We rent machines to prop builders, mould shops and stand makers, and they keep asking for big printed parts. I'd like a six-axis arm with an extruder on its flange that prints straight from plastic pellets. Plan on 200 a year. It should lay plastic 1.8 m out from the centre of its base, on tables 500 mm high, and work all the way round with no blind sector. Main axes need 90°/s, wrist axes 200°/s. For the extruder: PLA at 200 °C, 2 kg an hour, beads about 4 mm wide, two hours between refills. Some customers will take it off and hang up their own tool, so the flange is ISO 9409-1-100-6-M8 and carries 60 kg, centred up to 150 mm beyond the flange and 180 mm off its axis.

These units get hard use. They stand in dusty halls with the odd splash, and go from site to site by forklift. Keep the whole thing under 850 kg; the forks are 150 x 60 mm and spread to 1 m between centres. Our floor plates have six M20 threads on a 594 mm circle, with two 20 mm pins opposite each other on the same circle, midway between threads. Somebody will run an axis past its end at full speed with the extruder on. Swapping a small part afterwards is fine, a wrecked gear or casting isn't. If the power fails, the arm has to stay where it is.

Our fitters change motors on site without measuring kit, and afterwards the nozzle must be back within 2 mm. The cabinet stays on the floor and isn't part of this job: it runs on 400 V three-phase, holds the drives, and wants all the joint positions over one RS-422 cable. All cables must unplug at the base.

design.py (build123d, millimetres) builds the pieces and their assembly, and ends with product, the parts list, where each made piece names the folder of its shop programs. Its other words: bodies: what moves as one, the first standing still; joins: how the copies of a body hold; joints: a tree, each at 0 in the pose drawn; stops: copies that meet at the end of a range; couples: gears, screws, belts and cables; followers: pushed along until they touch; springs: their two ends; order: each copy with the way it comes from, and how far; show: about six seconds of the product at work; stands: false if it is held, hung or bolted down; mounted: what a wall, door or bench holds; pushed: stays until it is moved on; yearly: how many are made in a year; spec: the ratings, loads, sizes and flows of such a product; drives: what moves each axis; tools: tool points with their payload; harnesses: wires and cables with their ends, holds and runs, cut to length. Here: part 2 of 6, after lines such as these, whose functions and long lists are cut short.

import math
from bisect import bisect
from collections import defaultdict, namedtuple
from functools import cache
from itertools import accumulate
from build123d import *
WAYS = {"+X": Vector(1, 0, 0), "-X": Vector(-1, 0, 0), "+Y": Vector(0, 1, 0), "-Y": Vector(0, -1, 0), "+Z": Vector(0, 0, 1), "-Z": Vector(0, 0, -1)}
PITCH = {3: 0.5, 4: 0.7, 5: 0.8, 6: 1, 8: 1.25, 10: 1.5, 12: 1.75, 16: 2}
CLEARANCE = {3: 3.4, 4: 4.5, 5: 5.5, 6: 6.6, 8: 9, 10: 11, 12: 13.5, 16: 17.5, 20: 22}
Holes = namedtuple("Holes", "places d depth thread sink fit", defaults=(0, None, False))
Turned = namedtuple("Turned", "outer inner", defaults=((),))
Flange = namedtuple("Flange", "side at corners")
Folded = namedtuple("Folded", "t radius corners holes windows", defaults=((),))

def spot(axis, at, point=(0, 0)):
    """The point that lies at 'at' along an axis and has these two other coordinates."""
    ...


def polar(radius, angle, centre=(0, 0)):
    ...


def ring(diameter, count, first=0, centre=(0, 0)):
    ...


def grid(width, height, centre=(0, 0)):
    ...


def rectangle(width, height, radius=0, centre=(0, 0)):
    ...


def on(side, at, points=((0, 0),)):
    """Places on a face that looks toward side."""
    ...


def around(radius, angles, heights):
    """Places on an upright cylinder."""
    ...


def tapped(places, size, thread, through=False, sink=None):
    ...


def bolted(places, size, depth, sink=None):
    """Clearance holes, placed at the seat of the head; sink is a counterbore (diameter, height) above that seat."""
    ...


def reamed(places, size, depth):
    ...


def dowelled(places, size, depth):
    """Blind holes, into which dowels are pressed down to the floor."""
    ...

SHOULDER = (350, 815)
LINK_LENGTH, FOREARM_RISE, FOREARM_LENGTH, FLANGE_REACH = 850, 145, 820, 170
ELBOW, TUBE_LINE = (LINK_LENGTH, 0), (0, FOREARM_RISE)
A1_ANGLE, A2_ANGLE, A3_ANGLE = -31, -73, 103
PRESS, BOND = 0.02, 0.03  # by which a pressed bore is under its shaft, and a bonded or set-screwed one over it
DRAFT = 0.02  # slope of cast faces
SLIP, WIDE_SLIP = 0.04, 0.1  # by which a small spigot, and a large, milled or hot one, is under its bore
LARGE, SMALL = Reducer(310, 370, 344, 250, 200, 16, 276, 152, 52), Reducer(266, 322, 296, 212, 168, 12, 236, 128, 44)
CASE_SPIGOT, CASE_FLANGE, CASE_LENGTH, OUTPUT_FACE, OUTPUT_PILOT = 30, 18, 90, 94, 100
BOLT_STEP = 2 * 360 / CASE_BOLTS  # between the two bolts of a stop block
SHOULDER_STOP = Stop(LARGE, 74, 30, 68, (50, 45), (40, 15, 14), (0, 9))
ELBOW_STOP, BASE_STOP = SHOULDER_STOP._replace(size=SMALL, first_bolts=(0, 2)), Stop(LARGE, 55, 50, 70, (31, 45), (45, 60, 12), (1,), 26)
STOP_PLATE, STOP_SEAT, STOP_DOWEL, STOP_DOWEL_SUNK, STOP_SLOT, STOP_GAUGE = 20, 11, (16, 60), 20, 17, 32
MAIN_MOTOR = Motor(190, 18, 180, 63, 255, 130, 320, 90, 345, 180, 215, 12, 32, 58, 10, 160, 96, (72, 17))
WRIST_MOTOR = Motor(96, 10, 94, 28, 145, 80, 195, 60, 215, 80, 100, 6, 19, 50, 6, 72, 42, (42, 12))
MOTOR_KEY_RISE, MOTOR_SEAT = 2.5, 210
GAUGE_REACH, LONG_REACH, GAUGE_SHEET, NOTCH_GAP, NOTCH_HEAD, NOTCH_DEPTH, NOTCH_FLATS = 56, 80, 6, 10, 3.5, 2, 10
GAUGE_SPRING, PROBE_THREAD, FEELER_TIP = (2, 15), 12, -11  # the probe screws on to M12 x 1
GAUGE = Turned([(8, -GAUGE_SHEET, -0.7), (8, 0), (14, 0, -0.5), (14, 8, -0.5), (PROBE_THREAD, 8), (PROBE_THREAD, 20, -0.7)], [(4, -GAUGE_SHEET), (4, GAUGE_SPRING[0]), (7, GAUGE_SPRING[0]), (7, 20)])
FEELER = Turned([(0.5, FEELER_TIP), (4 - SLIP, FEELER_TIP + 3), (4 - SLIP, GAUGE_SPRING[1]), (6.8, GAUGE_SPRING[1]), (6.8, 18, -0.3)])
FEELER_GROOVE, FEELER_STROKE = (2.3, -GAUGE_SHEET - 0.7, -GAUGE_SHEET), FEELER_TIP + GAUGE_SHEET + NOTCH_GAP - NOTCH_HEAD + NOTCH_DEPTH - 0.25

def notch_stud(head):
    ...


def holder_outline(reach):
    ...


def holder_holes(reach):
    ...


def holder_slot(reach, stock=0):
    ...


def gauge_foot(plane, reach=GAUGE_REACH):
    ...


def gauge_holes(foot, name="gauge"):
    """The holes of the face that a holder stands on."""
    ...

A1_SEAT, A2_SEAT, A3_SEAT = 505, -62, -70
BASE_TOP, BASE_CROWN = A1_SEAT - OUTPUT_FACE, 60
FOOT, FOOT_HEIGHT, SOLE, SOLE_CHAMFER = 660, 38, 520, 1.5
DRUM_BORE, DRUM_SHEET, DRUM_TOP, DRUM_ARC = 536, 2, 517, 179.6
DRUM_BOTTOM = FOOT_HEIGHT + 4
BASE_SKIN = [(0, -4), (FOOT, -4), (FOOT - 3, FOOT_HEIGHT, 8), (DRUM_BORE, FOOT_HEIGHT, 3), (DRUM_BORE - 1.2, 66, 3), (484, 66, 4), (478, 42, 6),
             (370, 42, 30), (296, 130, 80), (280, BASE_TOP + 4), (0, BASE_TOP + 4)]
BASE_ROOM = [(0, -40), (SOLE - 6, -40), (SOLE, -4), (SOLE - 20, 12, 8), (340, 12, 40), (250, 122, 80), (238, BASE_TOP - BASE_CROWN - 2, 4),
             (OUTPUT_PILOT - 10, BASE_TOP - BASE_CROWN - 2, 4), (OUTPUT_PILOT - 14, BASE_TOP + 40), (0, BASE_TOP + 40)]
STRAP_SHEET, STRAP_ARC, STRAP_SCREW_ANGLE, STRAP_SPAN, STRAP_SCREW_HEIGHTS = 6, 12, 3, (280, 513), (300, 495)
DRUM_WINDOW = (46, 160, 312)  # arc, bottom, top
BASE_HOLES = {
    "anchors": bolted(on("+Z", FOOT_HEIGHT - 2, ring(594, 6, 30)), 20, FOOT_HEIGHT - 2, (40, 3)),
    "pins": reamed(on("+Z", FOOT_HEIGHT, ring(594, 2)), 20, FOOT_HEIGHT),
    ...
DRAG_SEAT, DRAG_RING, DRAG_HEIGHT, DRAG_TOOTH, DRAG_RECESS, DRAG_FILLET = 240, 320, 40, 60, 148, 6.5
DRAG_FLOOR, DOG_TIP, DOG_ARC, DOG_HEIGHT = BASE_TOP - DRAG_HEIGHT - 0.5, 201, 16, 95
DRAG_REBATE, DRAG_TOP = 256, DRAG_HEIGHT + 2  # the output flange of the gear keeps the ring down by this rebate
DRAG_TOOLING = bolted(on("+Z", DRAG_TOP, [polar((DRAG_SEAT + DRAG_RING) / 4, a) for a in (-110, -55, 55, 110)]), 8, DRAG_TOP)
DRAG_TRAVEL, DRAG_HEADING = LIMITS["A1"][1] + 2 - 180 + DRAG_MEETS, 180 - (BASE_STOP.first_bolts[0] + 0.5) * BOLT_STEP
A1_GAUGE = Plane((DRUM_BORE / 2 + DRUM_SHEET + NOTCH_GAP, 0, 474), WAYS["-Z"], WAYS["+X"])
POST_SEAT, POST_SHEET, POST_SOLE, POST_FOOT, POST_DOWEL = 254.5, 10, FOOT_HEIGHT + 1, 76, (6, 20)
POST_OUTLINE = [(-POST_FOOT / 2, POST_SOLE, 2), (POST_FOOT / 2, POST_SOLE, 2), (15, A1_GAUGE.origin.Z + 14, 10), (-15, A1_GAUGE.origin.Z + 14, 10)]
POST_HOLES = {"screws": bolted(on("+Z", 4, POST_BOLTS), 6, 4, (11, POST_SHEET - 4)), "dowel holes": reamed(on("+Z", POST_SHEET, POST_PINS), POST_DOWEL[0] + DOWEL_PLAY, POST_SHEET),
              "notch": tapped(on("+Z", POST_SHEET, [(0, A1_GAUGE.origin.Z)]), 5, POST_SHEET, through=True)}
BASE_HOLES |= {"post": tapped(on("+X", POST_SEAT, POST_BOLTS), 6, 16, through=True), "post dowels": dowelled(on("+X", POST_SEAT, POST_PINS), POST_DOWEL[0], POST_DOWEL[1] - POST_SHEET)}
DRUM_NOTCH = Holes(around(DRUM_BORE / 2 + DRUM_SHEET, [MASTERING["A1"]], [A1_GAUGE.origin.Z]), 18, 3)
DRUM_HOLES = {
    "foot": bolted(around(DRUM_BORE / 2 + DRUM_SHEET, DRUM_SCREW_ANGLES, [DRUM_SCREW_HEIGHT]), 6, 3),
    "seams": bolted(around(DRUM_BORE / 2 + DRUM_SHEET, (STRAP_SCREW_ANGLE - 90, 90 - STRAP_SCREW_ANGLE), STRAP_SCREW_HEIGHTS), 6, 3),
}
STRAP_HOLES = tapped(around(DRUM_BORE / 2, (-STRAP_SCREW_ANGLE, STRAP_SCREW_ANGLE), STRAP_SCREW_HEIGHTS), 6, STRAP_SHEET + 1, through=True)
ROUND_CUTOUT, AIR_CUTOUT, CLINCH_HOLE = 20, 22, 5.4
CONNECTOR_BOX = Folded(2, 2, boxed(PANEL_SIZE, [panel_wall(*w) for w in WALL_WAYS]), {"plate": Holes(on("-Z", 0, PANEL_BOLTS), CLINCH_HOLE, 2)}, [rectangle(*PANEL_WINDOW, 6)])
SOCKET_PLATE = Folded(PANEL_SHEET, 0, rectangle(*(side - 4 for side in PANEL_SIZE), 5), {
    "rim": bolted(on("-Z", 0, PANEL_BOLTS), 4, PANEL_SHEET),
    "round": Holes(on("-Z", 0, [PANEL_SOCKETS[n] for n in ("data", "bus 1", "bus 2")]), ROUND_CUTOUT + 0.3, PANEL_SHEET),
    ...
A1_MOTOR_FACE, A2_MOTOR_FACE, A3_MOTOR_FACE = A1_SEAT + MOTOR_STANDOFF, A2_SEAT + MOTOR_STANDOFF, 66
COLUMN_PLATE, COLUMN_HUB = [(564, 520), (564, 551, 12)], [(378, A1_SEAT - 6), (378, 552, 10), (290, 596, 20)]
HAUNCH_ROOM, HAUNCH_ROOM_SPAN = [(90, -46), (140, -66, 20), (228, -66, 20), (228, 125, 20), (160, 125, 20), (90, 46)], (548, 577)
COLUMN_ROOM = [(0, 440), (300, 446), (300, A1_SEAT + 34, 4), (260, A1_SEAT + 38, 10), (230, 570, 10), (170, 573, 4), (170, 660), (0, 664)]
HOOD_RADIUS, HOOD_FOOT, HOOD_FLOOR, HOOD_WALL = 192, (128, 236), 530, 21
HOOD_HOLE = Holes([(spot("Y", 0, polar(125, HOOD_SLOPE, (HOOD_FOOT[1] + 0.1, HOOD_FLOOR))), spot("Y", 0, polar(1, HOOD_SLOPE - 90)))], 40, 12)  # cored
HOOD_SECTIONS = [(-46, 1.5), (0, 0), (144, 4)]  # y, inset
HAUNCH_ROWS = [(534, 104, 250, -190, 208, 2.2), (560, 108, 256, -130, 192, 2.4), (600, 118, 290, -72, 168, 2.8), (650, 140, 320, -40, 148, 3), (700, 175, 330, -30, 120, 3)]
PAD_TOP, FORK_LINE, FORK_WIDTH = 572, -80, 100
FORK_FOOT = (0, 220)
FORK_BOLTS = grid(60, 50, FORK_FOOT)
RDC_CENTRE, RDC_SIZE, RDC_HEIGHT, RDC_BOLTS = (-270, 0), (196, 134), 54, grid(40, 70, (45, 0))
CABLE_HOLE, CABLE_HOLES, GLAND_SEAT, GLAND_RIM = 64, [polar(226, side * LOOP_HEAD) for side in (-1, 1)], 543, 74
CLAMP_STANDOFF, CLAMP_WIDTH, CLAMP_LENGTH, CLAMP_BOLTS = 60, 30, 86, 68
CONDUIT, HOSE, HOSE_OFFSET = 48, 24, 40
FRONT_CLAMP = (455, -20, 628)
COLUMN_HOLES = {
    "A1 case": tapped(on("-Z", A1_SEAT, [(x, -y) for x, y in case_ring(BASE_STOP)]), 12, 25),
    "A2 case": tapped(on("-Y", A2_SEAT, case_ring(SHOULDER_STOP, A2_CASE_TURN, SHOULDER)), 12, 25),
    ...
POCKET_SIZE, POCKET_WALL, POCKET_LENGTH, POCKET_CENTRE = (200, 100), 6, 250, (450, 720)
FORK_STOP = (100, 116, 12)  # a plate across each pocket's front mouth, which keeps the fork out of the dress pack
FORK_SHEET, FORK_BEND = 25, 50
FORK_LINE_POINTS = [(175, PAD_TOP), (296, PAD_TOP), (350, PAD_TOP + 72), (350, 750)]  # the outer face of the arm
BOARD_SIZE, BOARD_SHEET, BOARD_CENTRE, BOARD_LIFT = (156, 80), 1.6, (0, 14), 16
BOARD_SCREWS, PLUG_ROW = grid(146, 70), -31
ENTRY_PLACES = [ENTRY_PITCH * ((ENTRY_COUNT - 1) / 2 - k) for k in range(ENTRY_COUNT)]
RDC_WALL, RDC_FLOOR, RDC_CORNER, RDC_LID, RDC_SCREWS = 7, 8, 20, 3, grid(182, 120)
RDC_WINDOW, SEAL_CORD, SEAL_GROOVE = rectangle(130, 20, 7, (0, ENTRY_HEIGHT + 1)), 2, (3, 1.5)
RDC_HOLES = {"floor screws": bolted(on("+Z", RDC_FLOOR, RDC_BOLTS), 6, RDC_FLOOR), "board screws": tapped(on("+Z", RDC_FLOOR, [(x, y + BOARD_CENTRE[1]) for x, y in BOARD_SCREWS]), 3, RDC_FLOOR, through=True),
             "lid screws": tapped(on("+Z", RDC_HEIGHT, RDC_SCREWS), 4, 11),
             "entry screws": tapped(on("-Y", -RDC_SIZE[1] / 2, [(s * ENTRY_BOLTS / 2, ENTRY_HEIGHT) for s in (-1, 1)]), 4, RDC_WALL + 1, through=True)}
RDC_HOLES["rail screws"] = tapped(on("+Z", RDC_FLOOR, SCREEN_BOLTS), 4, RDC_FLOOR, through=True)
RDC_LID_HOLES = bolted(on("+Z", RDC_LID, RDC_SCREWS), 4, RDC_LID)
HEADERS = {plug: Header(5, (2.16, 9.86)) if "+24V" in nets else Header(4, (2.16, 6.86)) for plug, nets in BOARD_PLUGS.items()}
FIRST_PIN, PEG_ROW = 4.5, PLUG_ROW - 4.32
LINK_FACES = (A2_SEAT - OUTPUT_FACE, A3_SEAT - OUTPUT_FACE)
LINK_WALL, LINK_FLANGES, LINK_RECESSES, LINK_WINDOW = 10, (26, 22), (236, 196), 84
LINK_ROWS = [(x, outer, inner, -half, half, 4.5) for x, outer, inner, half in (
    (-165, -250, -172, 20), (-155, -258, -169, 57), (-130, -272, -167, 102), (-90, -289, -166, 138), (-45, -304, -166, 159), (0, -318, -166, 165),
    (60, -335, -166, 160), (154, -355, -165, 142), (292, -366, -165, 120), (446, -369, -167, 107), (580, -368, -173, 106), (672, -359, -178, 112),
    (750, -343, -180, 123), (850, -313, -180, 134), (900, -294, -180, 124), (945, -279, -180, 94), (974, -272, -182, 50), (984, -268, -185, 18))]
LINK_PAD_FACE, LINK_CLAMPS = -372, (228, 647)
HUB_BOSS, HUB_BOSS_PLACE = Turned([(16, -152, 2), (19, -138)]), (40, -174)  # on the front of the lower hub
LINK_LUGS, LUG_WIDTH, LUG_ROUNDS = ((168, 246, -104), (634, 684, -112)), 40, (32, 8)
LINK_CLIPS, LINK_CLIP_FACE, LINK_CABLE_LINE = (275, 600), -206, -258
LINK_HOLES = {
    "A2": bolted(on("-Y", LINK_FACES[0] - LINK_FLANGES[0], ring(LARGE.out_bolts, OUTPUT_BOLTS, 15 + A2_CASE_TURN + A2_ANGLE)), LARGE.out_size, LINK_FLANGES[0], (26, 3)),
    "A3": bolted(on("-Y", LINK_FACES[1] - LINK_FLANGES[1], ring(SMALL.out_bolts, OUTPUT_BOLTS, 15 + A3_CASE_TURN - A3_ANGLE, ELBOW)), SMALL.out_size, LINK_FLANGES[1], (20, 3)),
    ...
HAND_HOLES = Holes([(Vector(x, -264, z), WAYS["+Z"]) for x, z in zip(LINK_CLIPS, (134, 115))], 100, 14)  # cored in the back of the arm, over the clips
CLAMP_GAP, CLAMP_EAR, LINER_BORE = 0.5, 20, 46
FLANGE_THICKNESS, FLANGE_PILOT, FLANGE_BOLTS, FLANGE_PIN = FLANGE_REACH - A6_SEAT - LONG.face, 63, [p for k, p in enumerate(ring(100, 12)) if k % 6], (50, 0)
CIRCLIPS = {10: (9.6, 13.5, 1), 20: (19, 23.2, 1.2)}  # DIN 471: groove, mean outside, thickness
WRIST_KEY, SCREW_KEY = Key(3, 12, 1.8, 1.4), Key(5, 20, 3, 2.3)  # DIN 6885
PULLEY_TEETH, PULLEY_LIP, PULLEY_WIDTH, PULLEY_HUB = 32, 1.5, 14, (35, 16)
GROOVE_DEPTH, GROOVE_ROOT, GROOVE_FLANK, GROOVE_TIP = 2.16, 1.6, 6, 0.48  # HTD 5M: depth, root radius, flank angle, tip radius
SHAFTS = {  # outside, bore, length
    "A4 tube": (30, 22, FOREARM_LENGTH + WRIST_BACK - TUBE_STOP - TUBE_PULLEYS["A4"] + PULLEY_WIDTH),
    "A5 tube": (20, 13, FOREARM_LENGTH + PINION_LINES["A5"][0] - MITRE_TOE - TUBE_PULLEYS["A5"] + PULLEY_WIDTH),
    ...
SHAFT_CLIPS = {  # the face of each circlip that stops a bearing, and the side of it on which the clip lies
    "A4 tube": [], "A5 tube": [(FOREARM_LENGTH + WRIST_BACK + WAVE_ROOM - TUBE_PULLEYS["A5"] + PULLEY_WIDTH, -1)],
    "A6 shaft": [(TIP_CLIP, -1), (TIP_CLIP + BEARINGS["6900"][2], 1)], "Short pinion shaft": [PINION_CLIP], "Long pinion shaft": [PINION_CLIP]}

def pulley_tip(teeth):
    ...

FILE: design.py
def pulley_screw(bore, teeth):
    """The hole of the set screw, opposite the keyway."""
    if bore == WRIST_MOTOR.shaft:
        return tapped(on("-X", -PULLEY_HUB[0] / 2, [(0, -PULLEY_HUB[1] / 2)]), 4, 8.5, through=True)
    return tapped(on("-X", -bore / 2 - 8, [(0, PULLEY_WIDTH / 2)]), 4, 8.5, through=True, sink=(CLEARANCE[4], (pulley_tip(teeth) - bore) / 2 - 8))


def groove_line(teeth, inset=0):
    """The groove on +X, from tip to tip: a rounded tip, a flank, the root, and out again."""
    root = (pulley_tip(teeth) / 2 - GROOVE_DEPTH + GROOVE_ROOT, 0)
    flank, foot = Vector(polar(1, GROOVE_FLANK)), Vector(polar(GROOVE_ROOT + GROOVE_TIP, 90 + GROOVE_FLANK, root))
    centre = foot + flank * (math.sqrt((pulley_tip(teeth) / 2 - GROOVE_TIP) ** 2 - foot.cross(flank).length ** 2) - foot.dot(flank))
    tip, big, small = (centre.X, centre.Y), GROOVE_TIP + inset, GROOVE_ROOT - inset
    points = [polar(big, math.degrees(math.atan2(centre.Y, centre.X)), tip), polar(big, GROOVE_FLANK - 90, tip), polar(small, 90 + GROOVE_FLANK, root)]
    points += [(x, -y) for x, y in points[::-1]]
    return [Stroke(a, b, radius) for a, b, radius in zip(points, points[1:], (-big, 0, small, 0, -big))]


def circlip_grooves(name):
    """Diameter, start and end."""
    return [(CIRCLIPS[SHAFTS[name][0]][0], *sorted((at, at + side * (CIRCLIPS[SHAFTS[name][0]][2] + 0.1)))) for at, side in SHAFT_CLIPS[name]]


# Extruder: its origin is on the screw's axis, level with the flange's centre
HEAD_REACH, BLOCK, BLOCK_SPAN, LANTERN_TOP = 96, 80, (-170, 15), 110
ADAPTER_RIM, ADAPTER_DISC, ADAPTER_BOSS, HEAD_PLATE_SPAN = 130, 29, 41, (-160, 150)
HEAD_PLATE = HEAD_REACH - BLOCK / 2 - ADAPTER_BOSS
PLATE_BACK = -BLOCK / 2 - HEAD_PLATE
# A pilot and three dowels carry the tool flange's location on to the barrel
PLATE_PILOT, PLATE_PIN, BLOCK_PINS, HEAD_DOWEL = 32, 30, [(0, -40), (0, -130)], (6, 16)
ADAPTER = Turned([(FLANGE_PILOT - SLIP, -6, -0.5), (FLANGE_PILOT - SLIP, 0), (ADAPTER_RIM, 0, -1), (ADAPTER_RIM, ADAPTER_DISC, -2), (78, ADAPTER_DISC), (78, ADAPTER_BOSS, -1),
                  (PLATE_PILOT - SLIP, ADAPTER_BOSS), (PLATE_PILOT - SLIP, ADAPTER_BOSS + 5, -0.5)])
ADAPTER_BOLTS, BLOCK_BOLTS, STAY_BOLTS = grid(40, 40), grid(22, 36, BLOCK_PINS[1]), grid(44, 20, (0, 130))
ADAPTER_HOLES = {"flange": bolted(on("+Z", ADAPTER_DISC, FLANGE_BOLTS), 8, ADAPTER_DISC), "plate": tapped(on("+Z", ADAPTER_BOSS, ADAPTER_BOLTS), 8, 17),
                 "rim": tapped(around(ADAPTER_RIM / 2, range(15, 360, 45), [18]), 4, 7.2), "face": tapped(on("+Z", ADAPTER_DISC, ring(88, 12, 15)), 5, 10),
                 "pin": reamed(on("+Z", ADAPTER_DISC, [FLANGE_PIN]), 8 - PRESS, ADAPTER_DISC), "dowel": dowelled(on("+Z", ADAPTER_BOSS, [(PLATE_PIN, 0)]), HEAD_DOWEL[0], 10)}
HEAD_PLATE_HOLES = {"adapter screws": bolted(on("+X", PLATE_BACK + 6, ADAPTER_BOLTS), 8, 6, (15, HEAD_PLATE - 6)), "block screws": bolted(on("-X", PLATE_BACK, BLOCK_BOLTS), 8, HEAD_PLATE),
                    "stay screws": tapped(on("-X", PLATE_BACK, STAY_BOLTS), 6, HEAD_PLATE, through=True),
                    "dowel holes": reamed(on("+X", -BLOCK / 2, [(0, PLATE_PIN), *BLOCK_PINS]), HEAD_DOWEL[0] + PRESS, HEAD_PLATE)}
SCREW_BORE, SCREW_PLAY, SCREW_LEAD, SCREW_LAND, SCREW_SHANK = 20, 0.15, 20, 3, 15
SCREW_SPAN, RUN_OUT, RUN_OUT_ROOT, RUN_OUT_FILLET = (-324, 68), (-22, -5), 12, 4  # 150 MPa in the neck at 50 N m
# The feed section keeps its full depth for 54 mm of the hot barrel, to the middle of the upper heater. From there the root tapers evenly, 2 : 1, to the metering section
FEED_ROOT, METERING_ROOT, ROOT_FILLET = 12.5, 16.5, 1.5
FEED_TURNS, TAPER_TURNS, METERING_TURNS = 11, 3, 2
INLET, INLET_CENTRE, INLET_PLAY = (46, 96), (2.5, -54), 0.6
FIN_SLOT, FIN_DEPTH, FIN_SLOTS, FIN_SIDES = 6, 20, [-148 + 10 * k for k in range(5)], ("-Y", "+X", "+Y")
FAN_CENTRE, FAN, FAN_DEPTH, FAN_BOLTS, FAN_SHEET = (44, -111), 120, 38, 105, 3
FAN_STANDOFF, FAN_PLATE_BOLTS, CHUTE_BOLTS = 20, grid(66, 76, (0, -124)), [(-33, 1), (-33, -65), (33, -65)]
BARREL_BOLTS, LANTERN_BOLTS, NEMA34_BOLTS = ring(62, 4), ring(62, 4)[:3], grid(69.6, 69.6)
BREAK_BOTTOM, BARREL_FLANGE, BARREL_END, BARREL_BODY = -188, 10, -350, 45
FEED_BORE, BUSH_SEAT, BUSH_SPAN, BARREL_PILOT = SCREW_BORE + 0.5, 26, (BLOCK_SPAN[0] + 3.2, -94), 23.5
NOZZLE_THREAD, NOZZLE_PITCH, NOZZLE_SHANK, NOZZLE_FLATS = 22, 1.5, 23, 27
BARREL_TAPPED = BARREL_END + NOZZLE_SHANK + 3
BLOCK_HOLES = {"plate": tapped(on("-X", -BLOCK / 2, BLOCK_BOLTS), 8, 18), "dowels": dowelled(on("-X", -BLOCK / 2, BLOCK_PINS), HEAD_DOWEL[0], 10),
               "barrel": tapped(on("-Z", BLOCK_SPAN[0], BARREL_BOLTS), 6, 12), "lantern": tapped(on("+Z", BLOCK_SPAN[1], LANTERN_BOLTS), 6, 14),
               "fan": tapped(on("-Y", -BLOCK / 2, FAN_PLATE_BOLTS), 4, 11),
               "chute": tapped(on("-Y", -BLOCK / 2, CHUTE_BOLTS), 5, 13), "box": tapped(on("+X", BLOCK / 2, [(8, -92), (8, -20)]), 5, 12)}
GUARD_FACE, GUARD_SPAN, GUARD_BOLTS = 72, (-20, 18), [(12, 91), (12, 103)]
GUARD_OUTLINE = [(BLOCK / 2, 84), (GUARD_FACE, 84, 2), (GUARD_FACE, 128, 20), (52, 166, 6), (BLOCK / 2, 166)]
GUARD_CHANNEL, GUARD_LINE, GUARD_LIP = 16, -8, 130  # the channel's outer wall ends in a blunt lip at this height
GUARD_HOLES = bolted(on("+X", GUARD_FACE, GUARD_BOLTS), 4, GUARD_FACE - BLOCK / 2)
LANTERN_HOLES = {"block": bolted(on("+Z", BLOCK_SPAN[1] + 48, LANTERN_BOLTS), 6, 48, (11, LANTERN_TOP - BLOCK_SPAN[1] - 48)),
                 "gearbox": tapped(on("+Z", LANTERN_TOP, NEMA34_BOLTS), 5, 12), "ports": bolted(on("-Y", -BLOCK / 2, [(0, 58.5), (0, 81.5)]), 5, 19),
                 "clip": tapped(on("+Y", BLOCK / 2, [(-20, 85)]), 8, 13), "guard": tapped(on("+X", BLOCK / 2, GUARD_BOLTS), 4, 10)}
LANTERN_BORE, LANTERN_FLOOR, BEARING_RELIEF, LANTERN_PILOT, THRUST_FACE = 44, 44, 28, 48, BLOCK_SPAN[1] - 4
FEED_BUSH = Turned([(BUSH_SEAT + 2 * PRESS, z, -0.5) for z in BUSH_SPAN], [(FEED_BORE, z) for z in BUSH_SPAN])
# The barrel hangs on four steatite bushes and is centred by the break's thin neck; the skirt stays clear of it.
# Together they pass 0.22 W/K, and the fins and the head shed 4 W/K: the feed zone stays 10 K over the room
THERMAL_BREAK = Turned([(BARREL_PILOT - WIDE_SLIP, BREAK_BOTTOM - 2.9, -0.5), (BARREL_PILOT - WIDE_SLIP, BREAK_BOTTOM + 1), (76, BREAK_BOTTOM + 1, -0.3), (76, BLOCK_SPAN[0], -1),
                        (BUSH_SEAT - SLIP, BLOCK_SPAN[0]), (BUSH_SEAT - SLIP, BLOCK_SPAN[0] + 3, -0.5)], [(FEED_BORE, BREAK_BOTTOM - 2.9), (FEED_BORE, BLOCK_SPAN[0] + 3)])
BREAK_HOLES = bolted(on("+Z", BLOCK_SPAN[0], BARREL_BOLTS), 6, BLOCK_SPAN[0] - BREAK_BOTTOM)
STEATITE, STEATITE_BUSH, STEATITE_WASHER = (10, 6.4), 14, 2
BREAK_POCKET = (73, BARREL_PILOT, BREAK_BOTTOM + 1, BREAK_BOTTOM + STEATITE_BUSH)
BARREL = Turned([(BARREL_BODY, BARREL_END, -1), (BARREL_BODY, BREAK_BOTTOM - BARREL_FLANGE, 1), (76, BREAK_BOTTOM - BARREL_FLANGE, -1), (76, BREAK_BOTTOM, -0.3)],
                [(NOZZLE_THREAD, BARREL_END), (NOZZLE_THREAD, BARREL_TAPPED), (NOZZLE_THREAD - NOZZLE_PITCH, BARREL_TAPPED), (NOZZLE_THREAD - NOZZLE_PITCH, BARREL_TAPPED + 3),
                 (SCREW_BORE, BARREL_TAPPED + 3), (SCREW_BORE, BREAK_BOTTOM - 3), (BARREL_PILOT, BREAK_BOTTOM - 3), (BARREL_PILOT, BREAK_BOTTOM, -0.5)])
BARREL_HOLES = bolted(on("-Z", BREAK_BOTTOM - BARREL_FLANGE, BARREL_BOLTS), 6, BARREL_FLANGE)
NOZZLE = Turned([(6, -24), (12, -14), (24, -9), (31, -9, -1), (31, 0), (NOZZLE_THREAD - 2.5, 0), (NOZZLE_THREAD - 2.5, 3), (NOZZLE_THREAD, 3), (NOZZLE_THREAD, NOZZLE_SHANK, -1)],
                [(3, -24), (3, -6.7), (12, -4), (12, NOZZLE_SHANK - 1.2), (16, NOZZLE_SHANK)])
HEATER, HEATER_LENGTH, HEATERS, HEATER_TURN = 58, 70, (-349, -277), -125
HEATER_CAP, HEATER_OUTLET = (18, 34, 6), HEATER / 2 + 12  # the leads are welded on under a closed cap, and crimped in its ferrule
# A stay behind the barrel holds the end of the heaters' conduit, so that their leads carry nothing
TAIL_LINE, TAIL_TOP, TAIL_HEIGHT, TAIL_WIDTH, TAIL_SHEET, TAIL_CONDUIT = -23, -161, -277, 30, 3, 19
TAIL_BOLTS = [(TAIL_LINE + side * 8, TAIL_TOP) for side in (-1, 1)]
CONDUIT_STAY = Folded(TAIL_SHEET, 0, rectangle(TAIL_WIDTH, TAIL_TOP - TAIL_HEIGHT + 22, 4, (TAIL_LINE, (TAIL_TOP + TAIL_HEIGHT) / 2 - 3)), {
    "foot": bolted(on("-Z", 0, TAIL_BOLTS), 5, TAIL_SHEET), "clip": bolted(on("-Z", 0, [(TAIL_LINE, TAIL_HEIGHT)]), 8, TAIL_SHEET)})
BLOCK_HOLES["stay"] = tapped(on("+Y", BLOCK / 2, TAIL_BOLTS), 5, 11)
FAN_PLATE_END = 1 - BLOCK / 2 - FAN_CENTRE[0]
# The lower flange turns the air through the fins and keeps it off the heaters; slots keep fingers from the blades
FAN_PLATE = Folded(FAN_SHEET, 3, [(FAN_PLATE_END, -35, 5), (-FAN / 2, -FAN / 2, 5), (FAN / 2 - 2, -FAN / 2, 3), (FAN / 2 - 2, 8), Flange("+X", FAN / 2 + 7, [(8, 38, 4), (FAN / 2 - 3, 38, 4)]),
                                  (FAN / 2 - 2, FAN / 2 - 3), Flange("+Y", FAN / 2 + 6, [(FAN / 2 - 2, FAN_STANDOFF + 2, 3), (FAN_PLATE_END, FAN_STANDOFF + 2, 3)])], {
    "fan": Holes(on("-Z", 0, grid(FAN_BOLTS, FAN_BOLTS)), CLINCH_HOLE, FAN_SHEET),
    "block": bolted(on("-Z", 0, [(x - FAN_CENTRE[0], FAN_CENTRE[1] - z) for x, z in FAN_PLATE_BOLTS]), 4, FAN_SHEET)},
    [rectangle(8, length, 3, (x, 0)) for x, length in ((-44, 64), (-33, 86), (-22, 100), (0, 112), (11, 108), (22, 100), (33, 86), (44, 64))])
GEARBOX, GEARBOX_LENGTH, GEARBOX_SHAFT, STEPPER, STEPPER_LENGTH = 88, 105, 16, 86, 130
ENCODER, ENCODER_LENGTH = 56, 22
Coupling = namedtuple("Coupling", "kind grams outside hubs")  # each hub: bore, start, end and the length of its set screw
COUPLINGS = {"Shaft coupling": Coupling("keyed metal bellows coupling 10 Nm, 1 mm of end float at 30 N/mm,", 140, 40, ((10, 0, 18, 12), (WRIST_MOTOR.shaft, 36, 52, 8))),
             "Screw coupling": Coupling("rigid keyed coupling", 245, 34, ((SCREW_SHANK, 0, 21, 6), (GEARBOX_SHAFT, 21, 46, 6)))}
HOPPER_LINE, HOPPER_WALL, HOPPER_NECK, HOPPER_BODY, HOPPER_SPAN = (18, -143), 1, 44, 194, (76, 408)
HOPPER_GROOVES, NECK_RING, HOPPER_SHOULDER, CONE_RIBS = (204, 214, 326, 338, 350, 362), 91, 180, (108, 116, 124, 132)
CONE_SLOPE = (HOPPER_BODY - HOPPER_NECK - 1) / (HOPPER_SHOULDER - NECK_RING - 4)
HOPPER = [(HOPPER_NECK, HOPPER_SPAN[0]), (HOPPER_NECK, NECK_RING - 4), (HOPPER_NECK + 8, NECK_RING, 2), (HOPPER_NECK + 1, NECK_RING + 4),
          *((HOPPER_BODY - CONE_SLOPE * (HOPPER_SHOULDER - z - rise) + proud, z + rise, *rounded) for z in CONE_RIBS for rise, proud, *rounded in ((-3, 0), (0, 2, 5), (3, 0))),
          (HOPPER_BODY, HOPPER_SHOULDER, 50),
          *(corner for z in HOPPER_GROOVES for corner in ((HOPPER_BODY, z - 4), (HOPPER_BODY - 3, z, 5), (HOPPER_BODY, z + 4))), (HOPPER_BODY, HOPPER_SPAN[1])]
CHUTE_TOP, CHUTE_COLLAR, CHUTE_FLANGE, COLLAR_SLIT = 60, 86, 8, (2, 68)
CHUTE_PASSAGE, CHUTE_SLOPE, CHUTE_KNEE = 36, 45, 65  # ten pellets wide, and steeper than they can lie
CHUTE_FALL = -Vector(*HOPPER_LINE, math.hypot(*HOPPER_LINE) * math.tan(math.radians(CHUTE_SLOPE)))
LID_BORE, LID_SKIRT, LID_BEND, LID_HOLE, LID_BOLTS = HOPPER_BODY + 1, 16, 2, 70, ring(100, 4, 45)
LID_HOLES, LID_SEAT, STAY_SHEET = bolted(on("-Z", -1, LID_BOLTS), 4, 1), HOPPER_SPAN[1] + 0.75, 5
# The stay rises from the head plate and carries the lid, which holds the hopper upright and down in its collar. Its z is down
STAY_TOP, STAY_EYE = LID_SEAT + 1 + STAY_SHEET, (HOPPER_LINE[0], -HOPPER_LINE[1])
HOPPER_STAY = Folded(STAY_SHEET, 5, [Flange("-X", PLATE_BACK - STAY_SHEET, [(y, STAY_TOP - LANTERN_TOP, 6) for y in (36, -36)]), (-10, -36, 10), *rectangle(112, 112, 30, STAY_EYE)[1:]], {
    "plate": bolted(on("-X", PLATE_BACK - STAY_SHEET, [(y, STAY_TOP - z) for y, z in STAY_BOLTS]), 6, STAY_SHEET),
    "lid": bolted(on("-Z", 0, [(STAY_EYE[0] + x, STAY_EYE[1] + y) for x, y in LID_BOLTS]), 4, STAY_SHEET), "filler": Holes(on("-Z", 0, [STAY_EYE]), LID_HOLE, STAY_SHEET)})
HEAD_BOX, HEAD_BOX_CENTRE = (45, 64, 100), (8, -30)
HEAD_SOCKETS = {"mains": (23, (56, 52, -62)), "stepper": (17, (56, 52, -27)), "signals": (12, (56, 52, 3))}  # thread and mouth
OUTLET, OUTLET_BEND, OUTLET_TURN = Plane((68, 24, 32), (*polar(1, 30), 0)), 26, 115  # the box's conduit elbow


# Features
CUT, KEEP = Mode.SUBTRACT, Mode.INTERSECT
UPWARD, DOWNWARD = (Align.CENTER, Align.CENTER, Align.MIN), (Align.CENTER, Align.CENTER, Align.MAX)
Stroke = namedtuple("Stroke", "start end radius", defaults=(0,))  # a line, or an arc that turns left if its radius is positive


def strokes(corners):
    """The lines and arcs of a closed outline."""
    if isinstance(corners[0], Stroke):
        return list(corners)
    turns = []
    for before, corner, after in zip([corners[-1], *corners], corners, [*corners[1:], corners[0]]):
        here, size = Vector(*corner[:2]), corner[2] if len(corner) > 2 else 0
        if not size:
            turns.append(Stroke(corner[:2], corner[:2]))
            continue
        back, ahead = ((Vector(*p[:2]) - here).normalized() for p in (before, after))
        reach = size / math.tan(math.acos(back.dot(ahead)) / 2) if size > 0 else -size
        a, b = here + back * reach, here + ahead * reach
        turns.append(Stroke((a.X, a.Y), (b.X, b.Y), math.copysign(max(size, 0), ahead.cross(back).Z)))
    every = [s for a, b in zip(turns, [*turns[1:], turns[0]]) for s in (a, Stroke(a.end, b.start))]
    return [s for s in every if math.dist(s.start, s.end) > 1e-6]


def sketch(where, corners):
    with BuildSketch(where) as drawn:
        with BuildLine():
            for start, end, radius in strokes(corners):
                RadiusArc(start, end, -radius) if radius else Line(start, end)
        make_face()
    return drawn.sketch


def across(axis, at):
    return {"X": Plane.YZ.offset(at), "Y": Plane.XZ.offset(-at), "Z": Plane.XY.offset(at)}[axis]


def pad(axis, corners, start, end, mode=Mode.ADD):
    extrude(sketch(across(axis, min(start, end)), corners), abs(end - start), dir=WAYS["+" + axis], mode=mode)


def taper(axis, sections, mode=Mode.ADD):
    """A drafted body through (place, outline) sections."""
    loft([sketch(across(axis, at), corners).face() for at, corners in sections], ruled=True, mode=mode)


def boss(axis, diameter, start, end, centres=((0, 0),), mode=Mode.ADD):
    with Locations(*[Plane(spot(axis, min(start, end), c), z_dir=WAYS["+" + axis]) for c in centres]):
        Cylinder(diameter / 2, abs(end - start), align=UPWARD, mode=mode)


def closed(turned):
    """The whole profile of a round piece; a bore that stops short of an end is blind."""
    outer, inner = turned
    low, high = outer[0][1], outer[-1][1]
    if not inner:
        return [(0, low), *outer, (0, high)]
    top = [] if inner[-1][1] == high else [(0, high), (0, inner[-1][1])]
    bottom = [] if inner[0][1] == low else [(0, inner[0][1]), (0, low)]
    return [*outer, *top, *inner[::-1], *bottom]


def turn(axis, profile, centre=(0, 0), mode=Mode.ADD):
    way, origin = WAYS["+" + axis], spot(axis, 0, centre)
    out = WAYS["-Y" if axis == "X" else "-X"]
    corners = [(d / 2, *rest) for d, *rest in (closed(profile) if isinstance(profile, Turned) else profile)]
    revolve(sketch(Plane(origin, out, out.cross(way)), corners), Axis(origin, way), mode=mode)


def roofed(axis, pull, profile):
    """A round body that lies across a mould's pull: its two ends fall away from the parting like roofs."""
    low, high, reach = profile[0][1], profile[-1][1], max(p[0] for p in profile) / 2 + 5
    gable = [(low, 0), (low + DRAFT * reach, -reach), (high - DRAFT * reach, -reach), (high, 0), (high - DRAFT * reach, reach), (low + DRAFT * reach, reach)]
    with BuildPart() as disc:
        turn(axis, Turned([(profile[0][0], low - 1), *profile[1:-1], (profile[-1][0], high + 1, *profile[-1][2:])]))
        pad("XYZ".replace(axis, "").replace(pull, ""), [p if axis < pull else p[::-1] for p in gable], -reach, reach, KEEP)
    return disc.part


def sleeve(outside, bore, start, end, mode=Mode.ADD):
    turn("Z", [(bore, start), (outside, start), (outside, end), (bore, end)], mode=mode)


def drill(*patterns):
    """Holes, each with its thread, the drilled run-out under it and the counterbore over it."""
    cutters = []
    for holes in patterns:
        steps = [(tap_drill(holes.d), -holes.depth, -holes.thread)] if 0 < holes.thread < holes.depth else []
        steps += [(holes.d, -(holes.thread or holes.depth), 0)] + ([(holes.sink[0], 0, holes.sink[1])] if holes.sink else [])
        with BuildPart(mode=Mode.PRIVATE) as hole:
            turn("Z", Turned([(d, z) for d, *span in steps for z in span]))
        cutters += [Plane(point, z_dir=out) * hole.part for point, out in holes.places]
    add(cutters, mode=CUT)


def tap_drill(size):
    return round(size - PITCH[size] + 0.01, 1)


def seat(side, at, diameter, depth, centre=(0, 0), lead=0.5):
    """A fitted bore with its lead-in, sunk into a face."""
    s = 1 if side[0] == "+" else -1
    turn(side[1], [(0, at), (diameter + 2 * lead, at), (diameter, at - s * lead), (diameter, at - s * depth), (0, at - s * depth)], centre, CUT)


def key_for(diameter):
    return SCREW_KEY if diameter in (SCREW_SHANK, GEARBOX_SHAFT) else WRIST_KEY


def keyway_size(bore):
    """Width, and depth in the hub."""
    return {motor.shaft: (motor.key, MOTOR_KEY_RISE + 0.3) for motor in (MAIN_MOTOR, WRIST_MOTOR)}.get(bore, (key_for(bore).width, key_for(bore).rise))


def keyway(bore, start, end):
    width, rise = keyway_size(bore)
    pad("Z", [(0, -width / 2), (bore / 2 + rise, -width / 2), (bore / 2 + rise, width / 2), (0, width / 2)], start, end, CUT)


def keyseat(diameter, end):
    """A keyseat that is open at the end of its shaft."""
    key = key_for(diameter)
    pad("X", rectangle(key.width, 2 * key.length + key.width, key.width / 2, (0, end)), diameter / 2 - key.seat, diameter / 2 + 1, CUT)


def sector(inner, outer, arc):
    a, b, c, d = polar(outer, -arc / 2), polar(outer, arc / 2), polar(inner, arc / 2), polar(inner, -arc / 2)
    return [Stroke(a, b, outer), Stroke(b, c), Stroke(c, d, -inner), Stroke(d, a)]


def flat_point(flange, along, out):
    """A point of a sheet's plane, 'out' beyond the outer face of a flange."""
    at = flange.at + (out if flange.side[0] == "+" else -out)
    return (at, along) if flange.side[1] == "X" else (along, at)


def fold(sheet):
    """A sheet on z = 0 with its flanges bent up square."""
    t, bend = sheet.t, sheet.radius + sheet.t
    floor = []
    for item in sheet.corners:
        floor += [flat_point(item, item.corners[k][0], -bend) for k in (0, -1)] if isinstance(item, Flange) else [item]
    pad("Z", floor, 0, t)
    for side, at, corners in (item for item in sheet.corners if isinstance(item, Flange)):
        s, first, last = (1 if side[0] == "+" else -1), corners[0][0], corners[-1][0]
        knee = [(at - s * bend, 0), (at, 0, bend), (at, bend), (at - s * t, bend), (at - s * t, t, sheet.radius), (at - s * bend, t)]
        pad("Y" if side[1] == "X" else "X", knee, first, last)
        pad(side[1], [(first, bend), *corners, (last, bend)], at - s * t, at)
    for window in sheet.windows:
        pad("Z", window, 0, t, CUT)
    drill(*sheet.holes.values())


def cross_section(x, y0, y1, z0, z1, n, slope):
    """The outline across X at x. n: 2 an ellipse, 6 nearly square. Both halves lean in from z = 0 by slope, the draft."""
    y, half, halves = (y0 + y1) / 2, (y1 - y0) / 2, []
    for high in (z1, z0):
        lean = min(slope * abs(high), 0.6 * half)
        turns = [k * math.pi / 400 for k in range(401)]
        rise = [abs(math.sin(t)) ** (2 / n) if 0 < k < 400 else 0 for k, t in enumerate(turns)]
        fine = [(x, y + (half - lean * r) * math.copysign(abs(math.cos(t)) ** (2 / n), math.cos(t)), high * r) for t, r in zip(turns, rise)]
        run = [0, *accumulate(math.dist(a, b) for a, b in zip(fine, fine[1:]))]
        spots = [(bisect(run, s := run[-1] * k / 12) - 1, s) for k in range(1, 12)]
        between = [Vector(fine[i]) + (Vector(fine[i + 1]) - Vector(fine[i])) * ((s - run[i]) / (run[i + 1] - run[i])) for i, s in spots]
        ways = [Vector(0, -lean, way * high).normalized() * (run[-1] / 12) for way in (1, -1)]
        halves.append(Edge.make_spline([Vector(fine[0]), *between, Vector(fine[-1])], ways, parameters=list(range(13)), scale=False))
    return Wire(halves)


def even(rows):
    """Rows at even steps, on curves that pass through the given ones and never overshoot them."""
    steps = [math.hypot(b[0] - a[0], max(abs(v - u) for u, v in zip(a[1:5], b[1:5]))) for a, b in zip(rows, rows[1:])]
    rates = [[(v - u) / h for u, v in zip(a, b)] for a, b, h in zip(rows, rows[1:], steps)]
    slopes = [rates[0], *([2 * p * q / (p + q) if p * q > 0 else 0 for p, q in zip(a, b)] for a, b in zip(rates, rates[1:])), rates[-1]]
    out, count = [], min(max(round(sum(steps) / 30), 10), 40)
    for i in range(count):
        s, k = i * sum(steps) / (count - 1), 0
        while k < len(steps) - 1 and s > steps[k]:
            s, k = s - steps[k], k + 1
        t, h = s / steps[k], steps[k]
        out.append([(1 + 2 * t) * (1 - t) ** 2 * a + t * (1 - t) ** 2 * h * p + t * t * (3 - 2 * t) * b + t * t * (t - 1) * h * q
                    for a, b, p, q in zip(rows[k], rows[k + 1], slopes[k], slopes[k + 1])])
    return out


def body(rows, at=Plane.XY, draft=2):
    """A smooth solid along X through rows (x, y0, y1, z0, z1, n), parted at z = 0."""
    return Solid.make_loft([at * cross_section(*row, math.tan(math.radians(draft))) for row in even(rows)])


# Base
@cache
def base_skin():
    with BuildPart() as skin:
        turn("Z", BASE_SKIN)
    return skin.part


@cache
def base_room():
    with BuildPart() as room:
        turn("Z", BASE_ROOM)
    return room.part


def beside(radius, angle, offset):
    """The point of a circle that lies so far to the left of the ray at this angle."""
    return polar(radius, angle + math.degrees(math.asin(offset / radius)))


def toothed_circle(radius, tip, heading, arc, offset, fillet):
    """A circle with one rounded tooth, whose flanks lie 'offset' outside the rays at 'arc' to either side."""
    flanks = []
    for side in (-1, 1):
        ray = heading + side * arc
        root, top = beside(radius + fillet, ray, side * (offset + fillet)), beside(tip - fillet, ray, side * (offset - fillet))
        flanks.append([tuple(v * radius / (radius + fillet) for v in root), polar(fillet, ray - side * 90, root), polar(fillet, ray + side * 90, top), tuple(v * tip / (tip - fillet) for v in top)])
    (a, b, c, d), (h, g, f, e), far = *flanks, polar(radius, heading + 180)
    return [Stroke(a, b, -fillet), Stroke(b, c), Stroke(c, d, fillet), Stroke(d, e, tip), Stroke(e, f, fillet), Stroke(f, g), Stroke(g, h, -fillet), Stroke(h, far, radius), Stroke(far, a, radius)]


def base_crown(stock=0, fillet=DRAG_FILLET):
    """The drag ring's seat, with the tooth that runs out to the casting's skin."""
    return toothed_circle(DRAG_SEAT / 2 + stock, DRAG_RING / 2, A1_ANGLE, 0, DRAG_TOOTH / 2 + stock, fillet)


def make_base_frame():
    with BuildPart() as track:
        boss("Z", DRAG_RING - 10, DRAG_FLOOR, BASE_TOP)
        pad("Z", base_crown(), DRAG_FLOOR, BASE_TOP, CUT)
    with BuildPart() as base:
        add(base_skin())
        add(base_room(), mode=CUT)
        turn("Z", Turned([(FOOT + 10, 0, -5 - SOLE_CHAMFER), (FOOT + 10, BASE_TOP)]), mode=KEEP)
        seat("+Z", BASE_TOP, OUTPUT_PILOT, 32)
        add(track.part, mode=CUT)
        pad("X", [(-100, POST_SOLE), (100, POST_SOLE), (100, 70), (-100, 70)], POST_SEAT, POST_SEAT + 20, CUT)
        drill(*BASE_HOLES.values())
    return base.part


def drag_bore(stock=0, fillet=DRAG_FILLET + 0.5):
    return toothed_circle(DRAG_SEAT / 2 + 0.25 - stock, DRAG_RECESS - stock, A1_ANGLE - DRAG_HEADING, DRAG_TRAVEL, DRAG_TOOTH / 2 - stock, fillet)


def dog_section(z):
    """The flanks are radial where the buffers meet them."""
    grown = DRAFT * (DOG_HEIGHT - BASE_STOP.buffer[0] - z)
    a, b, c, d = (beside(r, side * DOG_ARC / 2, side * grown) for r, side in ((DOG_TIP + grown, -1), (DOG_TIP + grown, 1), (DRAG_RING / 2 - 1 - grown, 1), (DRAG_RING / 2 - 1 - grown, -1)))
    return [Stroke(a, b, math.hypot(*a)), Stroke(b, c), Stroke(c, d, -math.hypot(*c)), Stroke(d, a)]


@cache
def drag_skin():
    lean = 2 * DRAFT * DRAG_TOP
    with BuildPart() as skin:
        taper("Z", [(z, dog_section(z)) for z in (0, DOG_HEIGHT)])
        fillet([e for e in skin.edges() if e.length > DOG_HEIGHT - 1 and e.center().X > DOG_TIP - 10], 3)
        turn("Z", [(DRAG_SEAT - 8, 0), (DRAG_RING + lean, 0), (DRAG_RING, DRAG_TOP, 2), (DRAG_SEAT - 8 + lean, DRAG_TOP)])
    return skin.part


def make_drag_ring():
    with BuildPart() as drag:
        add(drag_skin())
        pad("Z", drag_bore(), 0, DRAG_TOP, CUT)
        boss("Z", DRAG_REBATE, DRAG_HEIGHT, DRAG_TOP, mode=CUT)
        drill(DRAG_TOOLING)
    return drag.part

def make_notch_post():
    with BuildPart() as post:
        pad("Z", POST_OUTLINE, 0, POST_SHEET)
        drill(*POST_HOLES.values())
    return post.part


def drum_half():
    pad("Z", sector(DRUM_BORE / 2, DRUM_BORE / 2 + DRUM_SHEET, DRUM_ARC), DRUM_BOTTOM, DRUM_TOP)
    drill(*DRUM_HOLES.values())


def make_drum_front():
    with BuildPart() as drum:
        drum_half()
        drill(DRUM_NOTCH)
    return drum.part


def make_drum_rear():
    with BuildPart() as drum:
        drum_half()
        pad("Z", sector(DRUM_BORE / 2 - 5, DRUM_BORE / 2 + 5, DRUM_WINDOW[0]), *DRUM_WINDOW[1:], CUT)
    return drum.part


def make_seam_strap():
    with BuildPart() as strap:
        pad("Z", sector(DRUM_BORE / 2 - STRAP_SHEET, DRUM_BORE / 2, STRAP_ARC), *STRAP_SPAN)
        drill(STRAP_HOLES)
    return strap.part


def folded_piece(sheet):
    with BuildPart() as piece:
        fold(sheet)
    return piece.part


def turned_piece(profile, *holes):
    with BuildPart() as piece:
        turn("Z", profile)
        drill(*holes)
    return piece.part


def make_connector_box():
    return folded_piece(CONNECTOR_BOX)


def make_socket_plate():
    return folded_piece(SOCKET_PLATE)


# Column
def hood_outline(inset, floor=HOOD_FLOOR):
    """The shoulder ring, with a tangent down to the plate on each side."""
    radius, touches, feet = HOOD_RADIUS - inset, [], []
    for x, way in zip(HOOD_FOOT, (-1, 1)):
        dx, dz = x - SHOULDER[0], HOOD_FLOOR - SHOULDER[1]
        angle = math.degrees(math.atan2(dz, dx) + way * math.acos(HOOD_RADIUS / math.hypot(dx, dz)))
        touches.append(polar(radius, angle, SHOULDER))
        feet.append((touches[-1][0] + (touches[-1][1] - floor) * math.tan(math.radians(angle)), floor))
    crown = polar(radius, 60, SHOULDER)
    return [Stroke(*feet), Stroke(feet[1], touches[1]), Stroke(touches[1], crown, radius), Stroke(crown, touches[0], radius), Stroke(touches[0], feet[0])]


def ridge(centre, width, bottom, top, y0, y1):
    """A pad that crosses the parting at y = 0, drafted both ways from it."""
    grown = lambda y: 0.05 * (max(-y0, y1) - abs(y))
    taper("Y", [(y, rectangle(width + grown(y), top - bottom + grown(y), 3, (centre, (top + bottom) / 2))) for y in (y0, 0, y1)])


def lug(centre, length, height, width):
    """A pad that crosses the parting at z = 0, drafted both ways from it."""
    taper("Z", [(z, rectangle(length + grown, height + grown, 3, centre)) for z, grown in ((-width / 2, 0), (0, 0.03 * width), (width / 2, 0))])


@cache
def column_skin():
    with BuildPart() as skin:
        taper("Y", [(y, hood_outline(inset)) for y, inset in HOOD_SECTIONS])
        rim = skin.faces().sort_by(Axis.Y)[-1].edges()
        fillet([e for e in rim if e.center().Z > HOOD_FLOOR + 1], 10)
        add(body(HAUNCH_ROWS, Plane.ZX))
        add([roofed("Z", "Y", profile) for profile in (COLUMN_PLATE, COLUMN_HUB)])
        turn("Y", [(0, A2_SEAT - 4), (LARGE.flange + 4, A2_SEAT - 4), (LARGE.flange + 6, -40), (0, -40)], SHOULDER)
        ridge(0, MAIN_MOTOR.flange + 4, 560, A1_MOTOR_FACE + 3, -97, 97)
        ridge(FORK_LINE, FORK_WIDTH - 8, 536, PAD_TOP + 3, -262, 262)
        ridge(RDC_CENTRE[0] + 55, 84, 536, PAD_TOP + 3, -50, 50)
        ridge(FRONT_CLAMP[0], CLAMP_LENGTH + 4, FRONT_CLAMP[2] + 0.83, 705, -38, 6)
    return skin.part


@cache
def column_rooms():
    """The wells of the two gears, and the hollow in which the shoulder motor lies."""
    with BuildPart() as upright:
        turn("Z", COLUMN_ROOM)
        pad("Z", HAUNCH_ROOM, *HAUNCH_ROOM_SPAN)
    with BuildPart() as outlet:
        turn("Z", [(0, -HOOD_WALL - 6), (HOOD_HOLE.d, -HOOD_WALL - 6), (HOOD_HOLE.d, 30), (0, 32)])
    with BuildPart() as level:
        taper("Y", [(-24, hood_outline(HOOD_WALL + 1, 596)), (215, hood_outline(HOOD_WALL + 1, 596))])
        turn("Y", [(0, -30), (296, -30), (280, A2_MOTOR_FACE + 4), (0, A2_MOTOR_FACE + 4)], SHOULDER, CUT)
        turn("Y", [(0, -110), (294, -110), (300, A2_SEAT - 4), (300, A2_SEAT + 31, 3), (246, A2_SEAT + 33, 8), (236, 5, 8), (170, 6, 3), (170, 60), (0, 60)], SHOULDER)
        add([Plane(at, z_dir=out) * outlet.part for at, out in HOOD_HOLE.places])
    return upright.part, level.part


def make_column():
    with BuildPart() as column:
        add(column_skin())
        add(column_rooms(), mode=CUT)
        boss("Z", 400, A1_SEAT - 20, A1_SEAT, mode=CUT)
        seat("-Z", A1_SEAT, LARGE.body, CASE_SPIGOT + 1, lead=1)
        boss("Y", LARGE.flange + 10, A2_SEAT - 20, A2_SEAT, [SHOULDER], CUT)
        seat("-Y", A2_SEAT, LARGE.body, CASE_SPIGOT + 1, SHOULDER, 1)
        pad("Z", rectangle(MOTOR_SEAT, MOTOR_SEAT), A1_MOTOR_FACE, A1_MOTOR_FACE + 12, CUT)
        seat("+Z", A1_MOTOR_FACE, MAIN_MOTOR.spigot, 6)
        boss("Y", 290, A2_MOTOR_FACE, A2_MOTOR_FACE + 10, [SHOULDER], CUT)
        seat("+Y", A2_MOTOR_FACE, MAIN_MOTOR.spigot, 6, SHOULDER)
        for corners in column_pads():
            pad("Z", corners, PAD_TOP, PAD_TOP + 30, CUT)
        boss("Z", CABLE_HOLE, A1_SEAT, GLAND_SEAT, CABLE_HOLES, CUT)
        boss("Z", GLAND_RIM + 2, GLAND_SEAT, PAD_TOP, CABLE_HOLES, CUT)
        pad("X", rectangle(90, 40, 0, (0, 528)), A1_GAUGE.origin.X, COLUMN_PLATE[0][0] / 2 + 1, CUT)
        drill(*COLUMN_HOLES.values())
    return column.part


def column_pads():
    """The milled seats of the two fork arms and of the converter box."""
    return [*(rectangle(FORK_WIDTH + 24, 110, 10, (FORK_LINE, side * 225)) for side in (-1, 1)), rectangle(110, RDC_SIZE[1] + 20, 10, (RDC_CENTRE[0] + 45, 0))]


def make_fork_arm():
    with BuildPart() as arm:
        with BuildSketch(Plane.YZ):
            with BuildLine() as line:
                FilletPolyline(*FORK_LINE_POINTS, radius=FORK_BEND + FORK_SHEET)
                offset(line.line, FORK_SHEET, side=Side.LEFT)
            make_face()
        extrude(amount=FORK_WIDTH / 2, both=True)
        drill(FORK_HOLES, FORK_CLIP)
    return arm.part


FORK_HOLES = bolted(on("+Z", PAD_TOP + FORK_SHEET, FORK_BOLTS), 16, FORK_SHEET)
FORK_CLIP = tapped(on("+Z", PAD_TOP + FORK_SHEET, [FORK_FOOT]), 8, FORK_SHEET, through=True)


def make_fork_pocket():
    with BuildPart() as pocket:
        pad("X", rectangle(*POCKET_SIZE, 2 * POCKET_WALL), -POCKET_LENGTH / 2, POCKET_LENGTH / 2)
        pad("X", rectangle(*(v - 2 * POCKET_WALL for v in POCKET_SIZE), POCKET_WALL), -POCKET_LENGTH / 2, POCKET_LENGTH / 2, CUT)
    return pocket.part


def make_fork_stop():
    width, height, sheet = FORK_STOP
    with BuildPart() as plate:
        pad("X", rectangle(width, height), 0, sheet)
    return plate.part


def converter_room(grown=0):
    return rectangle(*(side - 2 * (RDC_WALL - grown) for side in RDC_SIZE), RDC_CORNER + grown)


def make_converter_box():
    width, depth = SEAL_GROOVE
    with BuildPart() as box:
        pad("Z", rectangle(*RDC_SIZE, 6), 0, RDC_HEIGHT)
        for side, mode in ((1, CUT), (-1, Mode.ADD)):
            pad("Z", converter_room((RDC_WALL + side * width) / 2), RDC_HEIGHT - depth, RDC_HEIGHT, mode)
        pad("Z", converter_room(), RDC_FLOOR, RDC_HEIGHT, CUT)
        pad("Y", RDC_WINDOW, -RDC_SIZE[1] / 2, 0, CUT)
        drill(*RDC_HOLES.values())
    return box.part


def make_converter_lid():
    with BuildPart() as lid:
        pad("Z", rectangle(*RDC_SIZE, 6), 0, RDC_LID)
        drill(RDC_LID_HOLES)
    return lid.part


def make_converter_board():
    with BuildPart() as board:
        pad("Z", rectangle(*BOARD_SIZE), 0, BOARD_SHEET)
        boss("Z", 3.2, 0, BOARD_SHEET, BOARD_SCREWS, CUT)
        boss("Z", 3, 0, BOARD_SHEET, [(x + FIRST_PIN - peg, PEG_ROW) for x, header in zip(ENTRY_PLACES, HEADERS.values()) for peg in header.pegs], CUT)  # pegs of the Micro-Fit headers
    return board.part


def stop_extent(stop):
    """Inner end and outer end of a stop block's post, and half the width of its foot."""
    inner = stop.size.body / 2 + 2
    return inner, inner + stop.depth, round(polar(stop.size.bolts / 2, BOLT_STEP / 2)[1]) + 15


def stop_gauge(stop):
    """The holder lies face down on the post, and looks at the link arm."""
    return Plane((stop.size.body / 2 + STOP_GAUGE, -GAUGE_REACH, stop.height + GAUGE_SHEET), WAYS["-Y"], WAYS["-Z"])


def buffer_seat(stop, side):
    sign = WAYS[side].Y
    return Vector(stop_extent(stop)[0] + stop.pad[0], sign * stop.post / 2, stop.pad[1]), Vector(*polar(1, sign * (90 + stop.flare)), 0)


def post_side(stop, x):
    """Half the width of a stop block's post."""
    return stop.post / 2 + (x - stop_extent(stop)[0] - stop.pad[0]) * math.tan(math.radians(stop.flare))


def stop_holes(stop):
    radius, faces = stop.size.bolts / 2, [buffer_seat(stop, side) for side in ("+Y", "-Y")]
    holes = {"bolts": bolted(on("+Z", STOP_SEAT, [polar(radius, s * BOLT_STEP / 2) for s in (-1, 1)]), 12, STOP_SEAT, (19, STOP_PLATE + 2 - STOP_SEAT)),
             "dowel": reamed(on("-Z", 0, [(radius, 0)]), STOP_DOWEL[0] + PRESS, STOP_DOWEL[1] - STOP_DOWEL_SUNK - CASE_FLANGE + 2),
             "buffer": tapped(faces, 8, stop.buffer[2] + 2) if stop.flare else tapped(faces[:1], 8, stop.post, through=True)}
    if stop is not BASE_STOP:
        holes |= gauge_holes(-gauge_foot(stop_gauge(stop)).offset(GAUGE_SHEET))
    return holes


def stop_skin(stop):
    inner, outer, half = stop_extent(stop)
    with BuildPart() as skin:
        ridge((inner + outer) / 2, stop.depth, -3, stop.height + 2, -post_side(stop, outer - 2), post_side(stop, outer - 2))
        if stop.flare:
            pad("Z", [(x, side * post_side(stop, x)) for x, side in ((inner - 5, -1), (outer + 5, -1), (outer + 5, 1), (inner - 5, 1))], -10, stop.height + 10, KEEP)
        ridge(inner + 9, 42, -3, STOP_PLATE, -half, half)
    return skin.part


def make_stop_block(stop):
    with BuildPart() as block:
        add(stop_skin(stop))
        sleeve(2 * stop.size.body, stop.size.body + WIDE_SLIP, 0, stop.height, KEEP)
        drill(*stop_holes(stop).values())
    return block.part


def make_base_stop():
    return make_stop_block(BASE_STOP)


def make_shoulder_stop():
    return make_stop_block(SHOULDER_STOP)


def make_elbow_stop():
    return make_stop_block(ELBOW_STOP)


def make_gauge_holder(reach=GAUGE_REACH):
    with BuildPart() as holder:
        pad("Z", holder_outline(reach), 0, GAUGE_SHEET)
        pad("Z", holder_slot(reach), 0, GAUGE_SHEET, CUT)
        drill(*holder_holes(reach))
    return holder.part


def make_gauge_cartridge():
    with BuildPart() as cartridge:
        turn("Z", GAUGE)
        pad("Z", rectangle(20, PROBE_THREAD + 1), -10, 30, KEEP)
    return cartridge.part


def make_feeler_pin():
    with BuildPart() as pin:
        turn("Z", FEELER)
        sleeve(5, *FEELER_GROOVE, CUT)
    return pin.part


def make_notch_stud(head=NOTCH_HEAD):
    with BuildPart() as stud:
        turn("Z", notch_stud(head))
        turn("Z", [(0, head - NOTCH_DEPTH), (2 * NOTCH_DEPTH, head), (0, head)], mode=CUT)
        pad("Z", rectangle(20, NOTCH_FLATS), -10, 10, KEEP)
    return stud.part


# Link arm
LINK_HUBS = list(zip(((0, 0), ELBOW), LINK_FACES, LINK_FLANGES, LINK_RECESSES, (304, 256)))


@cache
def link_skin():
    with BuildPart() as skin:
        add(body(LINK_ROWS))
        for centre, face, _, _, hub in LINK_HUBS:
            with Locations(spot("Y", 0, centre)):
                add(roofed("Y", "Z", [(hub - 40, face - 60), (hub, face - 34), (hub, face + 6)]))
        for (start, end, top), radius in zip(LINK_LUGS, LUG_ROUNDS):
            taper("Z", [(z, [(start - grown, -190), (end + grown, -190), (end + grown, top + 3 + grown, radius), (start - grown, top + 3 + grown, 8)])
                        for z, grown in ((-LUG_WIDTH / 2, 0), (0, 0.75), (LUG_WIDTH / 2, 0))])
        for (x, y, z), _ in HAND_HOLES.places:
            turn("Z", Turned([(HAND_HOLES.d + 28, z - 32), (HAND_HOLES.d + 20, z, 3)]), (x, y))
        turn("Z", HUB_BOSS, HUB_BOSS_PLACE)
        for x in LINK_CLAMPS:
            taper("Z", [(z, rectangle(CLAMP_WIDTH + 8 + grown, 30 + grown, 3, (x, LINK_PAD_FACE + 12))) for z, grown in ((-46, 0), (0, 3), (46, 0))])
        taper("Z", [(z, rectangle(60 + grown, 12 + grown, 4, (LINK_LENGTH + 134, -234))) for z, grown in ((-14, 0), (0, 1.5), (14, 0))])
        (x, y, z), (top_x, top_y, top_z) = (at for at, _ in LINK_HOLES["notch"].places)  # the vanes that carry the notch studs
        taper("Z", [(at, rectangle(100 + grown, 16 + grown, 4, (x + 37, y - 6.5))) for at, grown in ((z - 14, 0), (0, 3.2), (14, 0))])
        taper("Z", [(at, rectangle(length, 16 + grown, 4, (top_x, top_y - 6.5))) for at, length, grown in ((top_z - 13, 26, 0), (-80, 56, 3.4))])
    return skin.part


@cache
def link_prints():
    """The recess over each bolt ring, and the pilot hole under it."""
    with BuildPart() as prints:
        for centre, face, flange, recess, _ in LINK_HUBS:
            floor = face - flange - 2
            turn("Y", [(0, face + 52), (OUTPUT_PILOT - 10, face + 50), (OUTPUT_PILOT - 10, floor, 3), (recess, floor, 3), (recess, -410), (0, -415)], centre)
        for (x, y, z), _ in HAND_HOLES.places:
            turn("Z", Turned([(HAND_HOLES.d, z - 40), (HAND_HOLES.d, z), (HAND_HOLES.d - 6, z + 40)]), (x, y))
    return prints.part


@cache
def link_room():
    rows = [(x, y0 + LINK_WALL, y1 - LINK_WALL, z0 + LINK_WALL, z1 - LINK_WALL, n) for x, y0, y1, z0, z1, n in LINK_ROWS if 0 <= x <= LINK_LENGTH]
    with BuildPart() as room:
        add(body(rows))
        for centre, _, _, recess, _ in LINK_HUBS:
            boss("Y", recess + 2 * LINK_WALL, -400, -150, [centre], CUT)
        boss("Y", 30, LINK_CLIP_FACE, -150, [(x, 0) for x in LINK_CLIPS], CUT)
        for start in (80, LINK_LENGTH - 135):
            boss("X", LINK_WINDOW, start, start + 70, [(LINK_CABLE_LINE, 0)])
        add(link_prints())
    return room.part


def make_link_arm():
    with BuildPart() as link:
        add(link_skin())
        add(link_room(), mode=CUT)
        for centre, face, flange, _, hub in LINK_HUBS:
            boss("Y", hub + 6, face, face + 12, [centre], CUT)
            seat("+Y", face, OUTPUT_PILOT, flange + 4, centre)
        for start, end, top in LINK_LUGS:
            pad("Y", rectangle(end - start + 10, LUG_WIDTH + 10, 0, ((start + end) / 2, 0)), top, top + 10, CUT)
        pad("Y", rectangle(2 * LINK_LENGTH, 200), LINK_PAD_FACE - 10, LINK_PAD_FACE, CUT)
        drill(*LINK_HOLES.values())
    return link.part


def saddle_outline():
    half, r = CLAMP_LENGTH / 2, CONDUIT / 2
    corners = [(0, r), (0, half), (-CLAMP_STANDOFF, half), (-CLAMP_STANDOFF, -half), (0, -half), (0, -r)]
    return [*corners, (-r, -r, r), (-r, r, r)]


def cap_outline():
    half, r, crown = CLAMP_LENGTH / 2, CONDUIT / 2, HOSE_OFFSET + HOSE / 2 + 5
    side = [(CLAMP_GAP, r), (CLAMP_GAP, half), (CLAMP_EAR, half, 2), (CLAMP_EAR, r - 2.5, 7), (crown - 14, r - 2.5, 10), (crown, 10, 10)]
    return [*((x, -y, *rest) for x, y, *rest in side), *side[::-1], (r + CLAMP_GAP, r, r), (r + CLAMP_GAP, -r, r)]
